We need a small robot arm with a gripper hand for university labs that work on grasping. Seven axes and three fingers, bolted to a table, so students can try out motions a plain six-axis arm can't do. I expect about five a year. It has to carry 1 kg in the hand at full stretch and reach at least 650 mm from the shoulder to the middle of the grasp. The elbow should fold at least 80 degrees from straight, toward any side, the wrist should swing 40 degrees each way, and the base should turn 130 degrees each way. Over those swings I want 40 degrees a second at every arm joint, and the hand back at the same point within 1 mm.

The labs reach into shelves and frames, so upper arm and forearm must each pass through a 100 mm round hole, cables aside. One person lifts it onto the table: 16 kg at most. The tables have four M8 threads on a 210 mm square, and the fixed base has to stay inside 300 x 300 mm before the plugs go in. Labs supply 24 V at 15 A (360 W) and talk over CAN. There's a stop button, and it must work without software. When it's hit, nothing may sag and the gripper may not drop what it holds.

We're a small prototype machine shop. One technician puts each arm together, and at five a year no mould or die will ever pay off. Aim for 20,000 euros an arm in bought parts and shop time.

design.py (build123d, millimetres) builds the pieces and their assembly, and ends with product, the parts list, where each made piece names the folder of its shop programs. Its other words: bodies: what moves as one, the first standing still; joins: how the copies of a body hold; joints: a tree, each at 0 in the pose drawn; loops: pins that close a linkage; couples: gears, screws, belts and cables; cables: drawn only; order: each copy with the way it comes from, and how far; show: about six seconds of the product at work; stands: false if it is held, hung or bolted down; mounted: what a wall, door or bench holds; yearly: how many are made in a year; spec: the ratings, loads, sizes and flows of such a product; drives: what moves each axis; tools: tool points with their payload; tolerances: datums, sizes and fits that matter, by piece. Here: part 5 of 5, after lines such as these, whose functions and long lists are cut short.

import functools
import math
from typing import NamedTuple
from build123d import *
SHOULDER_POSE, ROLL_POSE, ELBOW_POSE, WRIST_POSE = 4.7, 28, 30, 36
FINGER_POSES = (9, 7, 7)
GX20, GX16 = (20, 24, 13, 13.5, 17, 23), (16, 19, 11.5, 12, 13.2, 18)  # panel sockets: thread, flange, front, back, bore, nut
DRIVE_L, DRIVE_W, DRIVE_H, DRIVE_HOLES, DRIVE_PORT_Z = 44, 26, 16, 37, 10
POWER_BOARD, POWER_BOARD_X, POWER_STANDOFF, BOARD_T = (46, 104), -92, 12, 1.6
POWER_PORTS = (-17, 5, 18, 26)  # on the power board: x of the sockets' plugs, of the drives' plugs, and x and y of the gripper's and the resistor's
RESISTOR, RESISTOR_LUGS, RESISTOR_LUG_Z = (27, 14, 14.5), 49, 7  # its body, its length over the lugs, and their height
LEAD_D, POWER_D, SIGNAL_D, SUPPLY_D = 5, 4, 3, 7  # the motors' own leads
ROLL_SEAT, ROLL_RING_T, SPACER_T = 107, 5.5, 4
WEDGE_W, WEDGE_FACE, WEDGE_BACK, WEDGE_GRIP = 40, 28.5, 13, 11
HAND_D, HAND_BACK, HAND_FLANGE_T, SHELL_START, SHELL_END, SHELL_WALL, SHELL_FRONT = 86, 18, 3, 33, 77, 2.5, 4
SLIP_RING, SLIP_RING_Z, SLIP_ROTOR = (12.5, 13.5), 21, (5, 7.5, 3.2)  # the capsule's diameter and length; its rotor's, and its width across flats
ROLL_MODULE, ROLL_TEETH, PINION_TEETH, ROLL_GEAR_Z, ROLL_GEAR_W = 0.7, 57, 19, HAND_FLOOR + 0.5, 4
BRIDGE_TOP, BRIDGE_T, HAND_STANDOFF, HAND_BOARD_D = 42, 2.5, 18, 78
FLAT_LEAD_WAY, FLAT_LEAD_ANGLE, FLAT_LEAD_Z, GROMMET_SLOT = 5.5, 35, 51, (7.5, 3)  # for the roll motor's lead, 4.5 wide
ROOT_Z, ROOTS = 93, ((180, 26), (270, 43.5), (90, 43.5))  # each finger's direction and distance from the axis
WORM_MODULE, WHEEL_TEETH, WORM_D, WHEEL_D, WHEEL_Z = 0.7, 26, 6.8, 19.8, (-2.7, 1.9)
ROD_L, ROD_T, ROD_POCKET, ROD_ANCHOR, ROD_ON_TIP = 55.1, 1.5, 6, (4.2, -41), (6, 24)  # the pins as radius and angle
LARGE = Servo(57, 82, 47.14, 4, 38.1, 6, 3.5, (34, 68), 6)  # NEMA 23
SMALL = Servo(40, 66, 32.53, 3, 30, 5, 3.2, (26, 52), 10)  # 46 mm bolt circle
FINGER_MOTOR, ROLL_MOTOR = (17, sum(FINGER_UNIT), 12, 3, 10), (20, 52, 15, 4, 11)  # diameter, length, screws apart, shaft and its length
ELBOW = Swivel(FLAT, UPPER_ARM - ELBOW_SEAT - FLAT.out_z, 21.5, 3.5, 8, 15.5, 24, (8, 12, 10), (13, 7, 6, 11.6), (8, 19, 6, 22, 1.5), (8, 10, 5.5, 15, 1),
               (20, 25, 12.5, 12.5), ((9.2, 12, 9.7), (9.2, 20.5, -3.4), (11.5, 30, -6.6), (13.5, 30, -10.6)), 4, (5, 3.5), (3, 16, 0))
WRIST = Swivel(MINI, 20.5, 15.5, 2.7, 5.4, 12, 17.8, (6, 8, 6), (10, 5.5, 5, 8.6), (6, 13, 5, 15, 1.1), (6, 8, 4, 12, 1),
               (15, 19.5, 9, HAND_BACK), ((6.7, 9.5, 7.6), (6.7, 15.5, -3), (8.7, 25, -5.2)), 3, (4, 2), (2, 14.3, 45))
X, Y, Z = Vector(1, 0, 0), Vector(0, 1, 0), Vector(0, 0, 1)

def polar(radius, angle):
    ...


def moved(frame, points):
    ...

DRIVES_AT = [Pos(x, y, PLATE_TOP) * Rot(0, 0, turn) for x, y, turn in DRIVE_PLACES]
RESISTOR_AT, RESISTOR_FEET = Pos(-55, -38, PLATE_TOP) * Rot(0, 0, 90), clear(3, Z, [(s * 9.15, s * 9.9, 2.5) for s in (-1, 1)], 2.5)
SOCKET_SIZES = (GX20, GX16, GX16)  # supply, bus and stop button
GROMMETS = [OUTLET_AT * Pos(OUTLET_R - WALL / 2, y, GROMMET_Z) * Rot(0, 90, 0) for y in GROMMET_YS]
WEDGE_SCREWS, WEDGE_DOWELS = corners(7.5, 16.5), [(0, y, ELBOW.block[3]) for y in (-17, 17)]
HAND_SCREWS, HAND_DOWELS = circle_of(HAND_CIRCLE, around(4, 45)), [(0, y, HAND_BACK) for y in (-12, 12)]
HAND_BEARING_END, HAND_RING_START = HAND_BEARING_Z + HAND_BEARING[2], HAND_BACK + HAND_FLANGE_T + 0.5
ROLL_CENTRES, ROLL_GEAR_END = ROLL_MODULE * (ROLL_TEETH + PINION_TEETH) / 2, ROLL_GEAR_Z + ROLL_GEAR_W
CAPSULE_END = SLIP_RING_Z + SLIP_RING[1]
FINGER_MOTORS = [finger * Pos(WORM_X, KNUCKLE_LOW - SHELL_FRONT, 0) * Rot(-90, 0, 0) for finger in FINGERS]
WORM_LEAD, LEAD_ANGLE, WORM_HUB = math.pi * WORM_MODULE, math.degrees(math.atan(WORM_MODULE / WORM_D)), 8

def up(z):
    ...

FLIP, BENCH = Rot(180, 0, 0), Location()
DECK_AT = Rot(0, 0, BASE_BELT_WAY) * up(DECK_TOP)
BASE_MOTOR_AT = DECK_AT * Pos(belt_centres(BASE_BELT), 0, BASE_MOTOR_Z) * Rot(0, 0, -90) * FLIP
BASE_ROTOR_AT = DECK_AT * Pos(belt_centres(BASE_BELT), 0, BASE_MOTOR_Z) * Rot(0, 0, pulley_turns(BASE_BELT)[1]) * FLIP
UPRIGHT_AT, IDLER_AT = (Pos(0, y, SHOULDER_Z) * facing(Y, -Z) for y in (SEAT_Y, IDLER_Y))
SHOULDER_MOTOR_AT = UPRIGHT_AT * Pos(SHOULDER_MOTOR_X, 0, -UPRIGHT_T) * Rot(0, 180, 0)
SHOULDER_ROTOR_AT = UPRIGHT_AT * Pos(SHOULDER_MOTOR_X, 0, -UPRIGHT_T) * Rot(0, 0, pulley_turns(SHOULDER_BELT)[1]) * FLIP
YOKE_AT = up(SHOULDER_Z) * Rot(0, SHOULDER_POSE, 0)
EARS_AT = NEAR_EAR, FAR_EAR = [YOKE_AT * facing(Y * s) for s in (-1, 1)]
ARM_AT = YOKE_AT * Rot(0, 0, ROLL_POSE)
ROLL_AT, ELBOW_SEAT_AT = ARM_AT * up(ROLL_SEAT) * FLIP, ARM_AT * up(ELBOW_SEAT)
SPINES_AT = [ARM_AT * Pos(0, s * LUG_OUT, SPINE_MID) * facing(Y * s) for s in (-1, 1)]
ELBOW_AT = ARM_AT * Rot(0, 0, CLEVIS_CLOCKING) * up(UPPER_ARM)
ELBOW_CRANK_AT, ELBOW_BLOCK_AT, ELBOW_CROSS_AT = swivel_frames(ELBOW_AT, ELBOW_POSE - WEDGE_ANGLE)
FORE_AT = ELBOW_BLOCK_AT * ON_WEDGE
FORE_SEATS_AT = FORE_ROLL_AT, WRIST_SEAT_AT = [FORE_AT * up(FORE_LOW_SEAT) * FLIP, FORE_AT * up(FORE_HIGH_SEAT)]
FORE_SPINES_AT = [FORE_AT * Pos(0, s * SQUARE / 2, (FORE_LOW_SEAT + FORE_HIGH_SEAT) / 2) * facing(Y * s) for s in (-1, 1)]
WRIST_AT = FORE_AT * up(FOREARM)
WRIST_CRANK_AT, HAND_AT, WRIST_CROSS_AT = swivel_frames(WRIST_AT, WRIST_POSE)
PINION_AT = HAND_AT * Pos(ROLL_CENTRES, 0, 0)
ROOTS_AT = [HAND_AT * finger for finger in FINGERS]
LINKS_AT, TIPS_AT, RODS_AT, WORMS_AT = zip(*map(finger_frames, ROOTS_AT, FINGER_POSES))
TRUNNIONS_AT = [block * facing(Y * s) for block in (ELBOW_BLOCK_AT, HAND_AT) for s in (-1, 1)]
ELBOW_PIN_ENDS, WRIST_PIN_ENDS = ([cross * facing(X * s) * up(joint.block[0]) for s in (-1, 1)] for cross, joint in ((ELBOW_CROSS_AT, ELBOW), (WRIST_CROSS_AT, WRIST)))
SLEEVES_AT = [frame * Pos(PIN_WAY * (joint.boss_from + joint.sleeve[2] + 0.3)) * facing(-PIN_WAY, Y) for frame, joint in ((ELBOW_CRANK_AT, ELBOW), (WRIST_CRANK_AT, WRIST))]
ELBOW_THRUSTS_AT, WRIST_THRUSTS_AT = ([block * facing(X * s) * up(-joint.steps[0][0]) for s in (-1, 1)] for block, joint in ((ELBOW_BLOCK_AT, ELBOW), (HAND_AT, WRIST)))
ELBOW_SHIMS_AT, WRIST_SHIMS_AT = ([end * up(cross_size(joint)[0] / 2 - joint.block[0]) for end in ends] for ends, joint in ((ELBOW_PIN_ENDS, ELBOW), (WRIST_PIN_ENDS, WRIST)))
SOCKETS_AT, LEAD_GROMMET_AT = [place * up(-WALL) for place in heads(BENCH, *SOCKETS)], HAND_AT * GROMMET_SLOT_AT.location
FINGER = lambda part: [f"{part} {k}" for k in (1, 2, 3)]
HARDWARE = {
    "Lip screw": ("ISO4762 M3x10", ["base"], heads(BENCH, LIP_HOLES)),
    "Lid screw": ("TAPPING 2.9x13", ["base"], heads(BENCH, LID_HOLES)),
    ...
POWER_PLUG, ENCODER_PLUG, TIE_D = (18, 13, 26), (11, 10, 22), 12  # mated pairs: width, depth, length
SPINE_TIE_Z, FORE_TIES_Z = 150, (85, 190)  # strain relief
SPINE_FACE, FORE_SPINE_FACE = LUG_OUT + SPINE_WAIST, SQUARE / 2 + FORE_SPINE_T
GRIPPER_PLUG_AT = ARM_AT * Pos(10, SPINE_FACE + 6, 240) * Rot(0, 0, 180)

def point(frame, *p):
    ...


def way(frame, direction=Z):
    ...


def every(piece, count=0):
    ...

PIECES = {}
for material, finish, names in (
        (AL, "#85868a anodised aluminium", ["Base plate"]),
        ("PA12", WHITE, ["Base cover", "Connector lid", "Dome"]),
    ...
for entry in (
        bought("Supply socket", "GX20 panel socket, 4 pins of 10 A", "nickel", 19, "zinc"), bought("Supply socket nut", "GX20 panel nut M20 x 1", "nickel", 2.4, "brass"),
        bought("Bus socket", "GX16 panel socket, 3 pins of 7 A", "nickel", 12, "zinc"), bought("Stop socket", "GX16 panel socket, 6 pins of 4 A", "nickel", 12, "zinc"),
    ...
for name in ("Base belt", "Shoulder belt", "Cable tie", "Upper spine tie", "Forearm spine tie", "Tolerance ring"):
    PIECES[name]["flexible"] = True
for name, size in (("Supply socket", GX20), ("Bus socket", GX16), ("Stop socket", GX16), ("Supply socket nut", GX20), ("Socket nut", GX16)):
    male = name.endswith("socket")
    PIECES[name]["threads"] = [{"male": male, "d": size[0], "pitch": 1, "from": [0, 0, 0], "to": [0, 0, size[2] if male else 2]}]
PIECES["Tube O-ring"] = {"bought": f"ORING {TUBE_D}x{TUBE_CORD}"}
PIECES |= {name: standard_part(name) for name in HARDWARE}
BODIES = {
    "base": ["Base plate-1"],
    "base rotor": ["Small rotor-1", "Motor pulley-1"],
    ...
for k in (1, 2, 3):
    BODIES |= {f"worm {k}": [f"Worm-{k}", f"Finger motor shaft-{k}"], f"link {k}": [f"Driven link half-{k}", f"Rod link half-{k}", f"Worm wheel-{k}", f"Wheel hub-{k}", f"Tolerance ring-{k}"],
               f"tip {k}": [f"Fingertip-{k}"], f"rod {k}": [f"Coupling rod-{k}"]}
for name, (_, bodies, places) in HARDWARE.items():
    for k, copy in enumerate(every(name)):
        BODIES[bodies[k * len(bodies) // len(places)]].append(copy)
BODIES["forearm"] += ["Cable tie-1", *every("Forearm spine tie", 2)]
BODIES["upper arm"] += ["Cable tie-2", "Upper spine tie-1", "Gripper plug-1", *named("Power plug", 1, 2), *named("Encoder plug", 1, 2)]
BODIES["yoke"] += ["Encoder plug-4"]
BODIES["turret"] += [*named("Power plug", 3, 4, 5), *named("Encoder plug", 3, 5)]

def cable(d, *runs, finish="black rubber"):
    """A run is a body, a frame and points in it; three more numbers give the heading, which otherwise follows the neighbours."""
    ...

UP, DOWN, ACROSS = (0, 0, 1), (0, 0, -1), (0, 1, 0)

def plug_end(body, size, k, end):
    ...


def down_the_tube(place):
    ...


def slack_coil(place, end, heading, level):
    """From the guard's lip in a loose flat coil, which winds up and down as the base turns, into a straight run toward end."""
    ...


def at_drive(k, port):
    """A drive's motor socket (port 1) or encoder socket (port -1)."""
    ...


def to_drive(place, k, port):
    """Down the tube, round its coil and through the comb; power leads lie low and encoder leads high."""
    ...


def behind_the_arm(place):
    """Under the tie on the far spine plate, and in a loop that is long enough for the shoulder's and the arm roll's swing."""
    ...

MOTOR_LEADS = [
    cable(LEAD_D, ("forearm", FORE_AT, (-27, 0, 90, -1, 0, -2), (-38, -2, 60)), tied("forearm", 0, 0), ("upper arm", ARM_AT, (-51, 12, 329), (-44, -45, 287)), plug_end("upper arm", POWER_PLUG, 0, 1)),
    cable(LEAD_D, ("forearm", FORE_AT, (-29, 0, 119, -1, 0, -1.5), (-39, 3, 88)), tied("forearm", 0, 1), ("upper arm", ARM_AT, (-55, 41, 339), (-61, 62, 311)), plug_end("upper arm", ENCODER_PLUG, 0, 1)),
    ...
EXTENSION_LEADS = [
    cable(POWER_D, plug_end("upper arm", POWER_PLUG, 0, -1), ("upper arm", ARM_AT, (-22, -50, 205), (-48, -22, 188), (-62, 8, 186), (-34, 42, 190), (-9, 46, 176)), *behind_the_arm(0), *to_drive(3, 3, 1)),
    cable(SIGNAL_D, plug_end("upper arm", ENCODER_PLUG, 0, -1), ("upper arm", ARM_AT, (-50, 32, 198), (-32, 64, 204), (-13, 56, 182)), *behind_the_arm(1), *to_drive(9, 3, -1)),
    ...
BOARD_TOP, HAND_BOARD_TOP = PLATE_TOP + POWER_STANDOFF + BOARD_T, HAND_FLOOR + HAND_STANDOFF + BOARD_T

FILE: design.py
BASE_LEADS = [
    cable(LEAD_D, ("turret", SHOULDER_MOTOR_AT, (-LARGE.frame / 2 - LARGE.boot, 0, -LARGE.outlets[0], -1, 0, 0)), ("turret", BENCH, (21, 14, 123, 1, 0, 0)), plug_end("turret", POWER_PLUG, 4, 1)),
    cable(LEAD_D, ("turret", SHOULDER_MOTOR_AT, (-LARGE.frame / 2 - LARGE.boot, 0, -LARGE.outlets[1], -1, 0, 0)), ("turret", BENCH, (18, 49, 124, 1, 0, 0)), plug_end("turret", ENCODER_PLUG, 4, 1)),
    cable(POWER_D, plug_end("turret", POWER_PLUG, 4, -1), ("turret", BENCH, (48, 23, 183), (54, 34, 169, *DOWN), (52, 33, 150, *DOWN), (30, 30, 133), (6, 12, 134)), *to_drive(6, 5, 1)),
    cable(SIGNAL_D, plug_end("turret", ENCODER_PLUG, 4, -1), ("turret", BENCH, (37, 37, 176, 0, -1, 0), (37, 26, 164, *DOWN), (35, 25, 148), (14, 27, 137), (-5, 14, 133)), *to_drive(7, 5, -1)),
    *[cable(d, ("base", BASE_MOTOR_AT, (-SMALL.frame / 2 - SMALL.boot, 0, -z, -1, 0.8, 0.4)), ("base", BENCH, (-84, y, 62), (-62, -28, 38 + z / 3), (x, -46, 32)), at_drive(0, port))
      for d, z, x, y, port in ((POWER_D, SMALL.outlets[0], -44, 12, 1), (SIGNAL_D, SMALL.outlets[1], -28, 2, -1))],
    *[cable(SUPPLY_D if size is GX20 else LEAD_D, ("base", socket, (0, 0, -size[3], *DOWN)), ("base", BENCH, (POWER_BOARD_X + POWER_PORTS[0], point(socket)[1], 50, *DOWN), (POWER_BOARD_X + POWER_PORTS[0], point(socket)[1], BOARD_TOP + 10, *DOWN)))
      for socket, size in zip(SOCKETS_AT, SOCKET_SIZES)],
    *[cable(SUPPLY_D, ("base", BENCH, (POWER_BOARD_X + POWER_PORTS[1], s * (POWER_BOARD[1] / 2 - 1), BOARD_TOP + 4, 0, s, 0)), ("base", DRIVES_AT[k], (5 * s - s * DRIVE_HOLES / 2, DRIVE_W / 2 + 3, DRIVE_PORT_Z, s, 0, 0)))
      for k, s in ((0, -1), (5, 1))],
    *[cable(SUPPLY_D, *[("base", DRIVES_AT[k], (end * s * (DRIVE_HOLES / 2 - 5), DRIVE_W / 2 + 3, DRIVE_PORT_Z, s, 0, 0)) for k, end in ((first, 1), (first - s, -1))]) for first, s in ((0, -1), (1, -1), (5, 1), (4, 1))],
    *[cable(1.6, ("base", RESISTOR_AT, (s * (RESISTOR_LUGS / 2 - 3), 0, RESISTOR_LUG_Z + 2, *UP), (s * (RESISTOR_LUGS / 2 - 6), 6, 24)),
            ("base", BENCH, (POWER_BOARD_X + POWER_PORTS[2], s - POWER_PORTS[3], BOARD_TOP + 9, *DOWN))) for s in (-1, 1)]]
HAND_SOCKETS, HAND_INLET = [(-28, 11), (-17, -27.5), (-17, 27.5), polar(31.5, FLAT_LEAD_ANGLE)], (8.3, 2.9)  # on the hand board: three fingers and the roll motor; the slip ring's plug
GRIPPER_PORT = (POWER_BOARD_X + POWER_PORTS[2], POWER_PORTS[3], BOARD_TOP + 9)
HAND_LEADS = [
    cable(2, ("hand", HAND_AT, (0, 0, CAPSULE_END + SLIP_ROTOR[1], *UP), (0, -7, 62, *UP), (4, -2, 69), (*HAND_INLET, 62, *DOWN), (*HAND_INLET, HAND_BOARD_TOP + 8, *DOWN))),
    cable(SIGNAL_D, ("wrist block", HAND_AT, (0, 0, SLIP_RING_Z, *DOWN), (10, 0, 11.5, 1, 0, 0), (15, 0, 11.5, 1, 0, 0), (25, 11, 12.5, *ACROSS)),
          ("forearm", FORE_AT, (16, 44, 258), (2, 64, 232), *[(0, FORE_SPINE_FACE + SIGNAL_D / 2, z + e, *DOWN) for z in FORE_TIES_Z[::-1] for e in (3, -3)]),
          ("elbow block", ELBOW_AT, (-2, 84, 5)), ("upper arm", GRIPPER_PLUG_AT, (0, 0, ENCODER_PLUG[2] / 2, *DOWN))),
    cable(SIGNAL_D, ("upper arm", GRIPPER_PLUG_AT, (0, 0, -ENCODER_PLUG[2] / 2, *DOWN)),
          *behind_the_arm(4), down_the_tube(10), slack_coil(10, GRIPPER_PORT, -X, 19), ("base", BENCH, (-42, GRIPPER_PORT[1], 29, -1, 0, 0), (-62, GRIPPER_PORT[1], 38, -1, 0, 0), (*GRIPPER_PORT, *DOWN))),
    cable(0.6, ("hand", HAND_AT, (ROLL_CENTRES + ROLL_MOTOR[0] / 2, 0, ROOT_Z, 1, 0, 0), (46, 0, 86, *DOWN), (45, 2, 55), (45, 2, 30), (50, 0, 15), (57, 1, 19), (50, 20, 41)),
          ("hand", LEAD_GROMMET_AT, (0, 0, 1, *DOWN), (0, 0, -SHELL_WALL, *DOWN), (0, HAND_BOARD_TOP + 1 - FLAT_LEAD_Z, -9, *DOWN)), finish="#6b4a33 plastic")]
for motor, (x, y) in zip(FINGER_MOTORS, HAND_SOCKETS):
    out = (Vector(x, y, motor.position.Z) - motor.position).normalized()
    (x0, y0, _), (x1, y1, _) = (motor.position + out * (FINGER_MOTOR[0] / 2 + gap) for gap in (0, 1.3))
    HAND_LEADS.append(cable(1.4, ("hand", HAND_AT, (x0, y0, 37.5, out.X, out.Y, 3), (x1, y1, 47, 0, 0, 1), (x1, y1, 60, 0, 0, 1), ((x1 + x) / 2, (y1 + y) / 2, 65, out.X, out.Y, 0),
                                  (x, y, 60, *DOWN), (x, y, HAND_BOARD_TOP + 4, *DOWN))))


def hinge(name, on, moves, frame, axis=Z, limits=None, pose=0):
    return {"name": name, "type": "hinge", "on": on, "moves": moves, "at": point(frame), "axis": way(frame, axis), **({"range": [v - pose for v in limits]} if limits else {})}


# The base meets its stop pins at 153 degrees and the shoulder at 91, where the yoke is 1.7 clear of the dome and 14 above the grommets' leads.
# The other four arm axes have no hard stops: their ranges are set in the drives.
# Mastering: base and shoulder on their stops; elbow and wrist by a pin through the far cheek into the block, at mid-swing;
# the arm roll by a square from the yoke's edge to a spine plate, and the forearm roll by a straight edge along wedge and reducer flange.
# The hand roll homes on its stop at 158 degrees, and each finger on its knuckle at 94; the ranges are the working ones
JOINTS = [
    hinge("base turn", "base", "turret", DECK_AT, Z, (-150, 150)),
    hinge("shoulder", "turret", "yoke", YOKE_AT, Y, (-90, 90), SHOULDER_POSE),
    hinge("arm roll", "yoke", "upper arm", ARM_AT * up(ROLL_SEAT), Z, (-150, 150), ROLL_POSE),
    hinge("elbow", "upper arm", "elbow block", ELBOW_AT, Y, (-2, 92), ELBOW_POSE),
    hinge("forearm roll", "elbow block", "forearm", FORE_AT * up(WEDGE_FACE), Z, (-90, 90)),
    hinge("wrist", "forearm", "wrist block", WRIST_AT, Y, (-47, 47), WRIST_POSE),
    hinge("hand roll", "wrist block", "hand", HAND_AT * up(HAND_BEARING_END), Z, (-150, 150)),
    hinge("base input", "base", "base input", DECK_AT), hinge("base rotor", "base", "base rotor", BASE_ROTOR_AT),
    hinge("shoulder input", "turret", "shoulder input", UPRIGHT_AT), hinge("shoulder rotor", "turret", "shoulder rotor", SHOULDER_ROTOR_AT),
    hinge("arm roll rotor", "upper arm", "arm roll rotor", ROLL_AT), hinge("elbow rotor", "upper arm", "elbow rotor", ELBOW_SEAT_AT),
    hinge("elbow crank", "upper arm", "elbow crank", ELBOW_AT * up(-ELBOW.drop)), hinge("elbow cross", "elbow block", "elbow cross", ELBOW_BLOCK_AT, X),
    hinge("forearm roll rotor", "forearm", "forearm roll rotor", FORE_ROLL_AT), hinge("wrist rotor", "forearm", "wrist rotor", WRIST_SEAT_AT),
    hinge("wrist crank", "forearm", "wrist crank", WRIST_AT * up(-WRIST.drop)), hinge("wrist cross", "wrist block", "wrist cross", HAND_AT, X),
    hinge("hand pinion", "hand", "hand pinion", PINION_AT * up(BRIDGE_TOP))]
LOOPS = [{"between": [f"{name} cross", f"{name} crank"], "at": point(sleeve, 0, 0, joint.sleeve[2] / 2), "axis": way(sleeve)} for name, sleeve, joint in zip(("elbow", "wrist"), SLEEVES_AT, (ELBOW, WRIST))]
COUPLES = [{"follows": follows, "drive": drive, "ratio": -100, "between": [wave, output], "unit": True} for follows, drive, wave, output in (
    ("base input", "base turn", "Base reducer input-1", "Base reducer output-1"), ("shoulder input", "shoulder", "Shoulder reducer input-1", "Shoulder reducer output-1"),
    ("arm roll rotor", "arm roll", "Flat wave generator-1", "Flat reducer output-1"), ("elbow rotor", "elbow crank", "Flat wave generator-2", "Flat reducer output-2"),
    ("forearm roll rotor", "forearm roll", "Mini wave generator-1", "Mini reducer output-1"), ("wrist rotor", "wrist crank", "Mini wave generator-2", "Mini reducer output-2"))]
COUPLES += [{"follows": "base rotor", "drive": "base input", "between": ["Motor pulley-1", "Base pulley-1"], "belt": "Base belt-1"},
            {"follows": "shoulder rotor", "drive": "shoulder input", "between": ["Motor pulley-2", "Shoulder pulley-1"], "belt": "Shoulder belt-1"},
            {"follows": "hand pinion", "drive": "hand roll", "ratio": ROLL_TEETH / PINION_TEETH, "between": ["Roll pinion-1", "Roll gear-1"]}]
# Elbow and wrist are rated at mid-swing, where their cranks give least: the reducer's torque over tan(SLANT).
# Toward the ends a crank is a toggle, so its drive's current limit follows the pose, as sin(crank) x cos(pitch) squared:
# the joint's peak then holds over the whole range, and the stems bend at 200 MPa at most.
# Both slow down over the last 6 degrees each way, as their cranks near dead centre; one speed is listed
# Through the 3 to 1 belts, less the sealed reducers' drag of 0.22 and 0.3 N m, the base's motor gives 23 N m and the shoulder's 60.
# Peaks are the drives' current limits, set to what the yoke, the crosses and the screws bear. Axes without a brake stop on shorted windings.
DRIVES = [{"joint": joint, "by": [f"{size} motor-{k}", f"{size} rotor-{k}"], "rated": rated, "peak": peak, "speed": speed, "brake": size == "Large"} for joint, size, k, rated, peak, speed in (
    ("base turn", "Small", 1, 20, 54, 60), ("shoulder", "Large", 1, 40, 60, 45), ("arm roll", "Large", 2, 16, 30, 90), ("elbow", "Large", 3, 14, 24, 60),
    ("forearm roll", "Small", 2, 7.8, 14, 60), ("wrist", "Small", 3, 4.5, 8, 90))]
DRIVES.append({"joint": "hand roll", "by": ["Roll motor-1", "Roll motor shaft-1"], "rated": 2.2, "peak": 3, "speed": 90})
# A finger's worm, 26 to 1 and 44% efficient, makes 1 N m of its gear motor's 0.09 and 1.6 of 0.14; it closes freely at 60 degrees a second, and at 32 under its rating.
for k, (root, angle, tip, rod, worm) in enumerate(zip(ROOTS_AT, FINGER_POSES, TIPS_AT, RODS_AT, WORMS_AT), 1):
    JOINTS += [hinge(f"finger {k}", "hand", f"link {k}", root, Z, (-12, 88), angle), hinge(f"tip {k}", f"link {k}", f"tip {k}", tip),
               hinge(f"rod {k}", "hand", f"rod {k}", rod * up(ROD_T / 2)), hinge(f"worm {k}", "hand", f"worm {k}", worm)]
    LOOPS.append({"between": [f"rod {k}", f"tip {k}"], "at": point(rod, ROD_L, 0, ROD_T / 2), "axis": way(rod)})
    COUPLES.append({"follows": f"worm {k}", "drive": f"finger {k}", "ratio": WHEEL_TEETH, "between": [f"Worm-{k}", f"Worm wheel-{k}"]})
    DRIVES.append({"joint": f"finger {k}", "by": [f"Finger motor-{k}", f"Finger motor shaft-{k}"], "rated": 1, "peak": 1.6, "speed": 60})


def pressed(pieces, into):
    """Shares the copies evenly among the copies that take them."""
    return [[copy, into[k * len(into) // len(pieces)], "press"] for k, copy in enumerate(pieces)]

# Crank, trunnion, pin, generator, pulley, foot, stop and set screws go in with medium threadlocker, and the needle bearing with retaining compound; no join is listed for these
JOINS = [
    *pressed(["Idler outer ring-1", "Needle bearing-1", "Wrist bush-1", "Hand outer ring-1", "Hand inner ring-1"], ["Idler upright-1", "Elbow crank-1", "Wrist crank-1", "Hand ring-1", "Hand flange-1"]),
    *pressed(every("Trunnion outer ring", 4), ["Elbow clevis-1", "Wrist clevis-1"]), *pressed(every("Twin outer ring", 2), ["Elbow clevis-1"]),
    *pressed(every("Elbow pin outer ring", 2) + every("Wrist pin outer ring", 2), ["Elbow block-1", "Wrist block-1"]),
    *pressed(every("Elbow thrust bush", 2) + every("Wrist thrust bush", 2), ["Elbow block-1", "Wrist block-1"]),
    *pressed(every("Deck stop pin"), ["Deck-1"]), *pressed(every("Turntable stop pin") + every("Upright dowel"), ["Turntable-1"]), *pressed(every("Shoulder stop pin"), ["Drive upright-1"]),
    *pressed(every("Spine dowel"), every("Upper spine", 2)), *pressed(every("Wedge dowel") + every("Hand dowel"), ["Elbow block-1", "Wrist block-1"]),
    *pressed(every("Worm bush", 3), every("Knuckle", 3)), *pressed(every("Root bush", 6), every("Root bracket", 6)),
    *pressed(every("Root pin"), every("Wheel hub", 3)), *pressed(every("Wheel dowel"), every("Wheel hub", 3)),
    *pressed(every("Tolerance ring", 3), every("Wheel hub", 3)), *pressed(every("Tolerance ring", 3), every("Worm wheel", 3)),
    *pressed(every("Tip pin"), every("Fingertip", 3)),
    *pressed(["Tube outer ring-1", "Tube inner ring-1"], ["Base pulley-1", "Tube bush-1"]),
    ["Cable tube-1", "Turntable-1", "glue"], ["Slip ring capsule-1", "Roll gear-1", "glue"], ["Lead grommet-1", "Hand shell-1", "press"], ["Circlip-1", "Idler hub-1", "snap"],
    ["Upper spine tie-1", "Upper spine-2", "tie"], *[[tie, "Forearm spine-2", "tie"] for tie in every("Forearm spine tie", 2)]]


def close_dowels(points):
    return {"features": [{"at": list(p), "position": DOWEL_POSITION} for p in points]}


# Dowel holes that a reamer reaches once their pieces are screwed together are reamed so, last of all, and the pieces are kept as a set:
# from below through the turntable into both uprights; through the far ear and its spacer into the drive hub; through the spine plates into the mounts;
# and through each wheel hub into its link half, on the root pin. Where a dowel is pressed into the first piece, the second is then opened to the slip size.
# The dowel holes of the wedge and the hand flange are out of a reamer's reach then: each pair is reamed in one set-up, to a close position.
DOWEL_POSITION = 0.02
TOLERANCES = {"together": [["Turntable", "Drive upright"], ["Turntable", "Idler upright"], ["Yoke", "Ear spacer"], ["Ear spacer", "Drive hub"], ["Yoke", "Drive hub"],
                           ["Upper spine", "Roll mount"], ["Upper spine", "Elbow mount"], ["Wheel hub", "Driven link half"]],
              "Elbow block": close_dowels(moved(up(-2), WEDGE_DOWELS)), "Wedge": close_dowels(moved(up(2), WEDGE_DOWELS)),
              "Wrist block": close_dowels(moved(up(-2), HAND_DOWELS)), "Hand flange": close_dowels(moved(up(2), HAND_DOWELS))}


def put(copies, frame=None, direction=Z, travel=60, **words):
    """One step: the copies come from this direction of the frame."""
    return [{"put": [copies] if isinstance(copies, str) else list(copies), **({"from": way(frame, direction), "travel": travel} if frame is not None else {}), **words}]


def fit(name, *numbers, sense=1, travel=30):
    """Screws, nuts or pins, each along its own axis; those that share a direction go in together."""
    batches = {}
    for k, place in enumerate(HARDWARE[name][2], 1):
        if k in numbers or not numbers:
            batches.setdefault(tuple(round(v, 4) + 0.0 for v in way(place, Z * sense)), []).append(f"{name}-{k}")
    return [{"put": copies, "from": list(direction), "travel": travel} for direction, copies in batches.items()]


def group(name, *steps):
    return [{"group": name, "steps": sum(steps, [])}]


def bearings(name, places, first=1):
    return sum((put([f"{name} outer ring-{k}", f"{name} inner ring-{k}"], place) for k, place in enumerate(places, first)), [])


def servo(size, k, frame):
    return put([f"{size} motor-{k}", f"{size} rotor-{k}"], frame, -Z)


def reducer(kind, k, frame):
    """The wave generator is screwed to the motor's shaft first, and the gear is lowered over it."""
    return put(f"{kind} wave generator-{k}", frame) + fit("Generator screw", k + 2 * (kind == "Mini")) + put([f"{kind} reducer housing-{k}", f"{kind} reducer output-{k}"], frame)


def belt_stage(name, size, k, frame):
    """The reducer, its pulley, and the motor on its plate."""
    return (put([f"{name} reducer {part}-1" for part in ("housing", "output", "input")], frame) + fit(f"{name} reducer screw") + put(f"{name} pulley-1", frame, -Z) + fit(f"{name} pulley screw")
            + group(f"{name} motor", put(f"{name} motor plate-1"), put([f"{size} motor-1", f"{size} rotor-1"], frame), fit(f"{name} motor screw"), put(f"Motor pulley-{k}", frame, -Z), fit("Pulley set screw", k))
            + put(f"@{name} motor", frame, -Z) + put(f"{name} belt-1", in_place="wound")  # the endless belt is slipped over both pulleys
            + fit(f"{name} tension washer") + fit(f"{name} tension screw"))


def worm_drive(k):
    """The worm is screwed in past its wheel, greased; on the motor's shaft it is locked through the knuckle, with its pivot on the disc."""
    root, worm = ROOTS_AT[k - 1], WORMS_AT[k - 1]
    wheel = group(f"wheel {k}", put(f"Wheel hub-{k}"), fit("Wheel dowel", 2 * k - 1, 2 * k, sense=-1), put(f"Tolerance ring-{k}", root), put(f"Worm wheel-{k}", root))
    return (group(f"knuckle {k}", put(f"Knuckle-{k}"), put(f"Thrust disc-{k}", worm, -Z), put(f"Worm bush-{k}", worm, -Z), wheel, put(f"@wheel {k}", root, -Z),
                  group(f"worm {k}", put(f"Worm-{k}"), fit("Worm set screw", k)), put(f"@worm {k}", worm, -Z, 30, lead=WORM_LEAD, at=point(worm))) + put(f"@knuckle {k}", HAND_AT))


def finger(k):
    root, pair = ROOTS_AT[k - 1], (2 * k - 1, 2 * k)
    steps = (put(f"Driven link half-{k}", root, -Z) + fit("Middle pin", k)
             + put(f"Fingertip-{k}", root) + fit("Tip pin", k) + put(f"Coupling rod-{k}", root) + put(f"Rod link half-{k}", root) + fit("Link screw", *pair))
    for n, side in zip(pair, (-Z, Z)):
        steps += put(f"Root bracket-{n}", root, side) + put(f"Root bush-{n}", root, side) + fit("Bracket screw", n)
    return steps + fit("Root pin", k)


def bushed_crank(name, bush, sleeve, link):
    """The stem's bearing is pressed into the loose crank on a slanted anvil, so that no force goes through the reducer."""
    bushed = f"{name.lower()} crank"
    return group(bushed, put(f"{name} crank-1"), put(bush, sleeve)) + put(f"@{bushed}", link) + fit(f"{name} crank screw")


def swivel(name, link, sleeve, axis, block, shims, trunnions, pin):
    """The cross goes into the crank, with its shims held on by grease; the next link is lowered over it, and pin and trunnions are pushed in by hand."""
    steps = put(f"{name} cross-1", path=[way(sleeve, Z * 9), way(axis, Z * 60)])
    for k, place in enumerate(shims, 1):
        steps += put(f"{name} shim-{k}", path=[way(place, Z * 2), way(sleeve, Z * 14), way(axis, Z * 60)])
    steps += put(link, block) + pin
    for k, place in enumerate(trunnions, 1):
        shimmed = f"{name.lower()} trunnion {k}"
        steps += group(shimmed, put(f"{name} trunnion-{k}"), put(f"Trunnion shim-{k + 2 * (name == 'Wrist')}", place, -Z)) + put(f"@{shimmed}", place)
    return steps + fit(f"{name} trunnion screw")


def thrust_bushes(name, places, block):
    """Each goes up into the hollow, and is drawn outward into its wall with a bolt; the edge under its bend is first chamfered by hand"""
    return sum((put(f"{name} thrust bush-{k}", path=[way(place, Z * 6), way(block, Z * -40)]) for k, place in enumerate(places, 1)), [])


def wrist_pin_ends(part):
    return fit(f"Wrist pin {part}", 1) + put(f"Wrist pin {part}-2", path=[way(HAND_AT, move) for move in (X * 5.2, Z * 11, X * 4, Y * 60)])


# For service the lid opens on the main fuse and the plugs, the base plate comes off from below with the drives, and the arm lifts off whole with its yoke to free the dome.
ORDER = (
    group("footing", put("Base plate-1"), put(every("Post", 4), BENCH), fit("Post foot screw")) + put("@footing")
    + put(every("Servo drive", 6), BENCH) + fit("Drive screw") + fit("Power standoff") + put("Power board-1", BENCH) + fit("Power board screw")
    + put([*every("Lead comb", 5), "Brake resistor-1"], BENCH) + fit("Comb screw") + fit("Resistor screw")
    + group("tube bearing", put("Tube bush-1"), put("Tube O-ring-1", BENCH), bearings("Tube", [BENCH]))
    # It is pressed into the pulley by its outer ring, with the hollow shaft's upper end standing on the anvil.
    + group("base drive", put("Deck-1"), fit("Deck stop pin"), belt_stage("Base", "Small", 1, DECK_AT), put("@tube bearing", BENCH, -Z), put("Pulley guard-1", BENCH, -Z), fit("Guard screw"))
    + put("@base drive", BENCH) + fit("Post head screw")
    + group("turntable", put("Turntable-1"), fit("Turntable stop pin"), fit("Upright dowel"), put("Cable tube-1", BENCH, -Z), put("Idler upright-1", BENCH), fit("Idler screw"),
            put(["Idler outer ring-1", "Idler inner ring-1"], NEAR_EAR), put("Idler hub-1", NEAR_EAR), put("Circlip-1", NEAR_EAR, -Z))
    + put("@turntable", BENCH, travel=100) + fit("Turntable screw")
    + group("shoulder drive", put("Drive upright-1"), fit("Shoulder stop pin"), belt_stage("Shoulder", "Large", 2, UPRIGHT_AT), put("Drive hub-1", FAR_EAR), put("Stop sector-1", FAR_EAR), fit("Hub screw"))
    + put("@shoulder drive", BENCH) + fit("Upright screw") + put(["Power plug-5", "Encoder plug-5"], BENCH, X)
    + put("Base cover-1", BENCH) + fit("Lip screw")
    + group("lid", put("Connector lid-1"), put(["Supply socket-1", "Bus socket-1", "Stop socket-1"], BENCH, X), put(["Supply socket nut-1", *every("Socket nut", 2)], BENCH, -X))
    + put("@lid", BENCH, -X) + fit("Lid screw")
    + put("Dome-1", BENCH) + fit("Dome screw") + put("Grommet-1", GROMMETS[0]) + put("Grommet-2", GROMMETS[1])
    + put("Ear spacer-1", NEAR_EAR) + put("Ear spacer-2", FAR_EAR) + put("Yoke-1", YOKE_AT) + fit("Ear dowel") + fit("Ear screw")
    + put("Pivot cap-1", NEAR_EAR) + put("Pivot cap-2", FAR_EAR) + fit("Cap screw")
    + group("roll end", put("Roll mount-1"), servo("Large", 2, ROLL_AT), fit("Arm motor screw", 1, 2, 3, 4), put("Roll spacer-1", ROLL_AT), reducer("Flat", 1, ROLL_AT), put("Roll ring-1", ROLL_AT),
            fit("Roll ring screw"), put("Foot flange-1", ROLL_AT), fit("Roll output screw"))
    + group("elbow end", put("Elbow mount-1"), servo("Large", 3, ARM_AT), fit("Arm motor screw", 5, 6, 7, 8), reducer("Flat", 2, ARM_AT), bushed_crank("Elbow", "Needle bearing-1", SLEEVES_AT[0], ARM_AT),
            group("elbow fork", put("Elbow clevis-1"), bearings("Twin", TRUNNIONS_AT[:2]), bearings("Trunnion", TRUNNIONS_AT[:2])),
            put("@elbow fork", ARM_AT), fit("Clevis screw"))
    + group("upper arm", put("@roll end"), put("Upper spine-1", SPINES_AT[0]), put("@elbow end", SPINES_AT[1]), put("Upper spine-2", SPINES_AT[1]), fit("Spine dowel"), fit("Spine screw"))
    + put("@upper arm", ARM_AT) + fit("Foot screw")
    + group("forearm foot", put("Forearm plate-1"), servo("Small", 2, FORE_ROLL_AT), fit("Forearm motor screw", 1, 2, 3, 4), reducer("Mini", 1, FORE_ROLL_AT), fit("Forearm bolt"), fit("Forearm nut"),
            put("Wedge-1", FORE_ROLL_AT), fit("Forearm output screw"),
            group("elbow block", put("Elbow block-1"), fit("Wedge dowel"), thrust_bushes("Elbow", ELBOW_THRUSTS_AT, ELBOW_BLOCK_AT), bearings("Elbow pin", ELBOW_PIN_ENDS)),
            put("@elbow block", ELBOW_BLOCK_AT, -Z), fit("Wedge screw"))
    + group("wrist end", put("Forearm plate-2"), servo("Small", 3, FORE_AT), fit("Forearm motor screw", 5, 6, 7, 8), reducer("Mini", 2, FORE_AT), bushed_crank("Wrist", "Wrist bush-1", SLEEVES_AT[1], FORE_AT),
            put("Wrist clevis-1", FORE_AT), fit("Wrist bolt"), bearings("Trunnion", TRUNNIONS_AT[2:], 3))
    + group("forearm", put("@forearm foot"), put("Forearm spine-1", FORE_SPINES_AT[0]), put("@wrist end", FORE_SPINES_AT[1]), put("Forearm spine-2", FORE_SPINES_AT[1]), fit("Forearm spine screw"))
    + swivel("Elbow", "@forearm", SLEEVES_AT[0], ELBOW_AT, ELBOW_BLOCK_AT, ELBOW_SHIMS_AT, TRUNNIONS_AT[:2], put("Cross pin-1", ELBOW_PIN_ENDS[1]) + fit("Pin washer") + fit("Pin screw"))
    + group("roll bearing", put("Hand ring-1"), bearings("Hand", [HAND_AT]), put("Bearing cap-1", HAND_AT), fit("Bearing cap screw"))
    + group("roll drive", put("Motor bridge-1"), put(["Roll motor-1", "Roll motor shaft-1"], HAND_AT), fit("Roll motor screw"), put("Roll pinion-1", HAND_AT, -Z), fit("Pinion set screw"))
    + group("hand front", put("Hand shell-1"), *[put([f"Finger motor-{k}", f"Finger motor shaft-{k}"], HAND_AT, -Z) for k in (1, 2, 3)], fit("Finger motor screw"),
            put(every("Worm washer", 3), HAND_AT), *map(worm_drive, (1, 2, 3)), fit("Knuckle screw"),
            put("Tower-1", HAND_AT), fit("Tower screw"), put("Lead grommet-1", LEAD_GROMMET_AT), *map(finger, (1, 2, 3)), put("Palm-1", HAND_AT), fit("Palm screw"), fit("Palm end screw"))
    + group("hand", put("Wrist block-1"), thrust_bushes("Wrist", WRIST_THRUSTS_AT, HAND_AT), bearings("Wrist pin", WRIST_PIN_ENDS), fit("Hand dowel"), put("Hand flange-1", HAND_AT), fit("Roll stop screw"), put("@roll bearing", HAND_AT),
            put("Roll gear-1", HAND_AT), fit("Hand screw"), put(["Slip ring capsule-1", "Slip ring rotor-1"], HAND_AT),
            put("@roll drive", HAND_AT), fit("Bridge screw"), fit("Hand standoff"), put("Hand board-1", HAND_AT), fit("Hand board screw"), put("@hand front", HAND_AT), fit("Shell screw"))
    + swivel("Wrist", "@hand", SLEEVES_AT[1], WRIST_AT, HAND_AT, WRIST_SHIMS_AT, TRUNNIONS_AT[2:], put("Wrist pin-1", WRIST_PIN_ENDS[0]) + wrist_pin_ends("washer") + wrist_pin_ends("screw"))
    # The leads have no steps: those in the base, the dome and the gripper are laid before each cover goes on, and pinned into their plugs afterwards
    # The flat lead is threaded out through the shell's front and in through its grommet while the shell is held above the hand; the loop outside is the slack for that.
    + put(every("Power plug", 4) + every("Encoder plug", 4), BENCH, -Y) + put("Gripper plug-1", ARM_AT, Y)
    + put([*every("Cable tie", 2), "Upper spine tie-1", *every("Forearm spine tie", 2)], in_place="tied")
    )

AXES = [joint["name"] for joint in JOINTS[:7]] + FINGER("finger")
SHOW = [{"move": dict(zip(AXES, [*arm, grip, grip, grip])), "seconds": seconds} for *arm, grip, seconds in (
    (-40, 50, -28, 50, 0, 8, 0, 0, 1.5), (-40, 50, -28, 50, 0, 8, 0, 52, 0.7), (10, 5, 10, -10, 60, -50, 90, 52, 1.3),
    (60, 45, -10, 55, 0, 8, -60, 52, 1.5), (60, 45, -10, 55, 0, 8, -60, 0, 0.6), (0, 0, 0, 0, 0, 0, 0, 0, 1.3))]
product = {
    "name": "Seven-axis research arm with three-finger gripper",
    "yearly": 5,
    "pieces": PIECES,
    "bodies": BODIES,
    "joins": JOINS,
    "tolerances": TOLERANCES,
    "joints": JOINTS,
    "loops": LOOPS,
    "couples": COUPLES,
    "drives": DRIVES,
    # The fingers close at their peak, 15 to 19 N at a tip, and the self-locking worms keep that grip with the motors off.
    # The payload is held in the curled fingers against the palm; a pinch with the bare tips holds about half of it.
    "tools": [{"on": "Palm-1", "at": point(HAND_AT, 0, 0, 160), "payload_kg": 1}],
    # Supply: 24 V, 15 A from an outside unit at the GX20 socket, two pins a pole, to the power board's XT60 plug and 15 A fuse; all axes at their rating draw 13.2 A.
    # The 3-pin GX16 is the CAN bus; the 6-pin GX16 takes the stop button's two channels and the reset button.
    # Logic rail, 24 V 2 A: fused apart and always on, 0.5 A to the six drives and to the hand's controller and encoders.
    # Stop supply, 24 V 50 mA: a 250 mA fuse off the logic rail. It is the only source in the stop button's lead, whose other cores end on relay coils and the reset input.
    # Each stop channel holds one power relay and one pilot relay, which latch on the pilot's own contact: a stop stays latched whatever the motor rail does.
    # Brake rail, 24 V 0.9 A: from the logic rail through both pilot relays in series, on pin 7 of each chain to every drive's brake supply and safe torque off inputs.
    # So the stop closes the three brakes and shuts all six power stages by contacts, with no firmware in the way.
    # Motor rail, 24 V 15 A: through both power relays in series.
    # Reset gives one pulse, which charges that rail on the board through a 1 A fuse, 22 ohms and both break contacts; the coils are switched on at 20 V.
    # A welded power relay or a bridged stop channel prevents the restart, and a stuck reset gives no second pulse.
    # A chopper switches the 10 ohm brake resistor across the motor rail from 27 V, and takes 70 W for the seconds that the arm brakes.
    # Two chains of supply and bus leads, 1.5 mm2 on two 9 A pins a pole behind a 10 A fuse each, loop through drives 1 to 3 and 6 to 4.
    # From the rail, at its axis' rating, drive 1 takes 2.5 A (base turn), 2: 2 A (arm roll, brake), 3: 1.5 A (elbow, brake); 6: 3.3 A (shoulder, brake), 5: 0.6 A (wrist), 4: 0.8 A (forearm roll).
    # Each drive gives its motor 6 A, 15 A peak, by a power lead, and reads an encoder lead; those above the base turn pass a comb, a slack coil, the cable tube and a white plug.
    # They are torsion leads, free over 0.42 m or more, so that the base's 150 degrees twist them by 360 a metre at most.
    # Gripper rail, 24 V 1.2 A: a 2 A fuse off the motor rail, so that the stop cuts it too; the worms keep the grip, and the logic rail keeps the positions.
    # Both rails and the bus go through the gripper's plug and the slip ring in the hand roll.
    # The hand board's four bridges drive the roll motor (flat lead) and the finger motors, limit their current and read their encoders.
    "cables": MOTOR_LEADS + EXTENSION_LEADS + BASE_LEADS + HAND_LEADS,
    "order": ORDER,
    "stands": False,
    "mounted": ["Base plate-1"],
    "show": SHOW,
    "spec": {"grams": 13000, "volts": 24, "watts": 360},
}
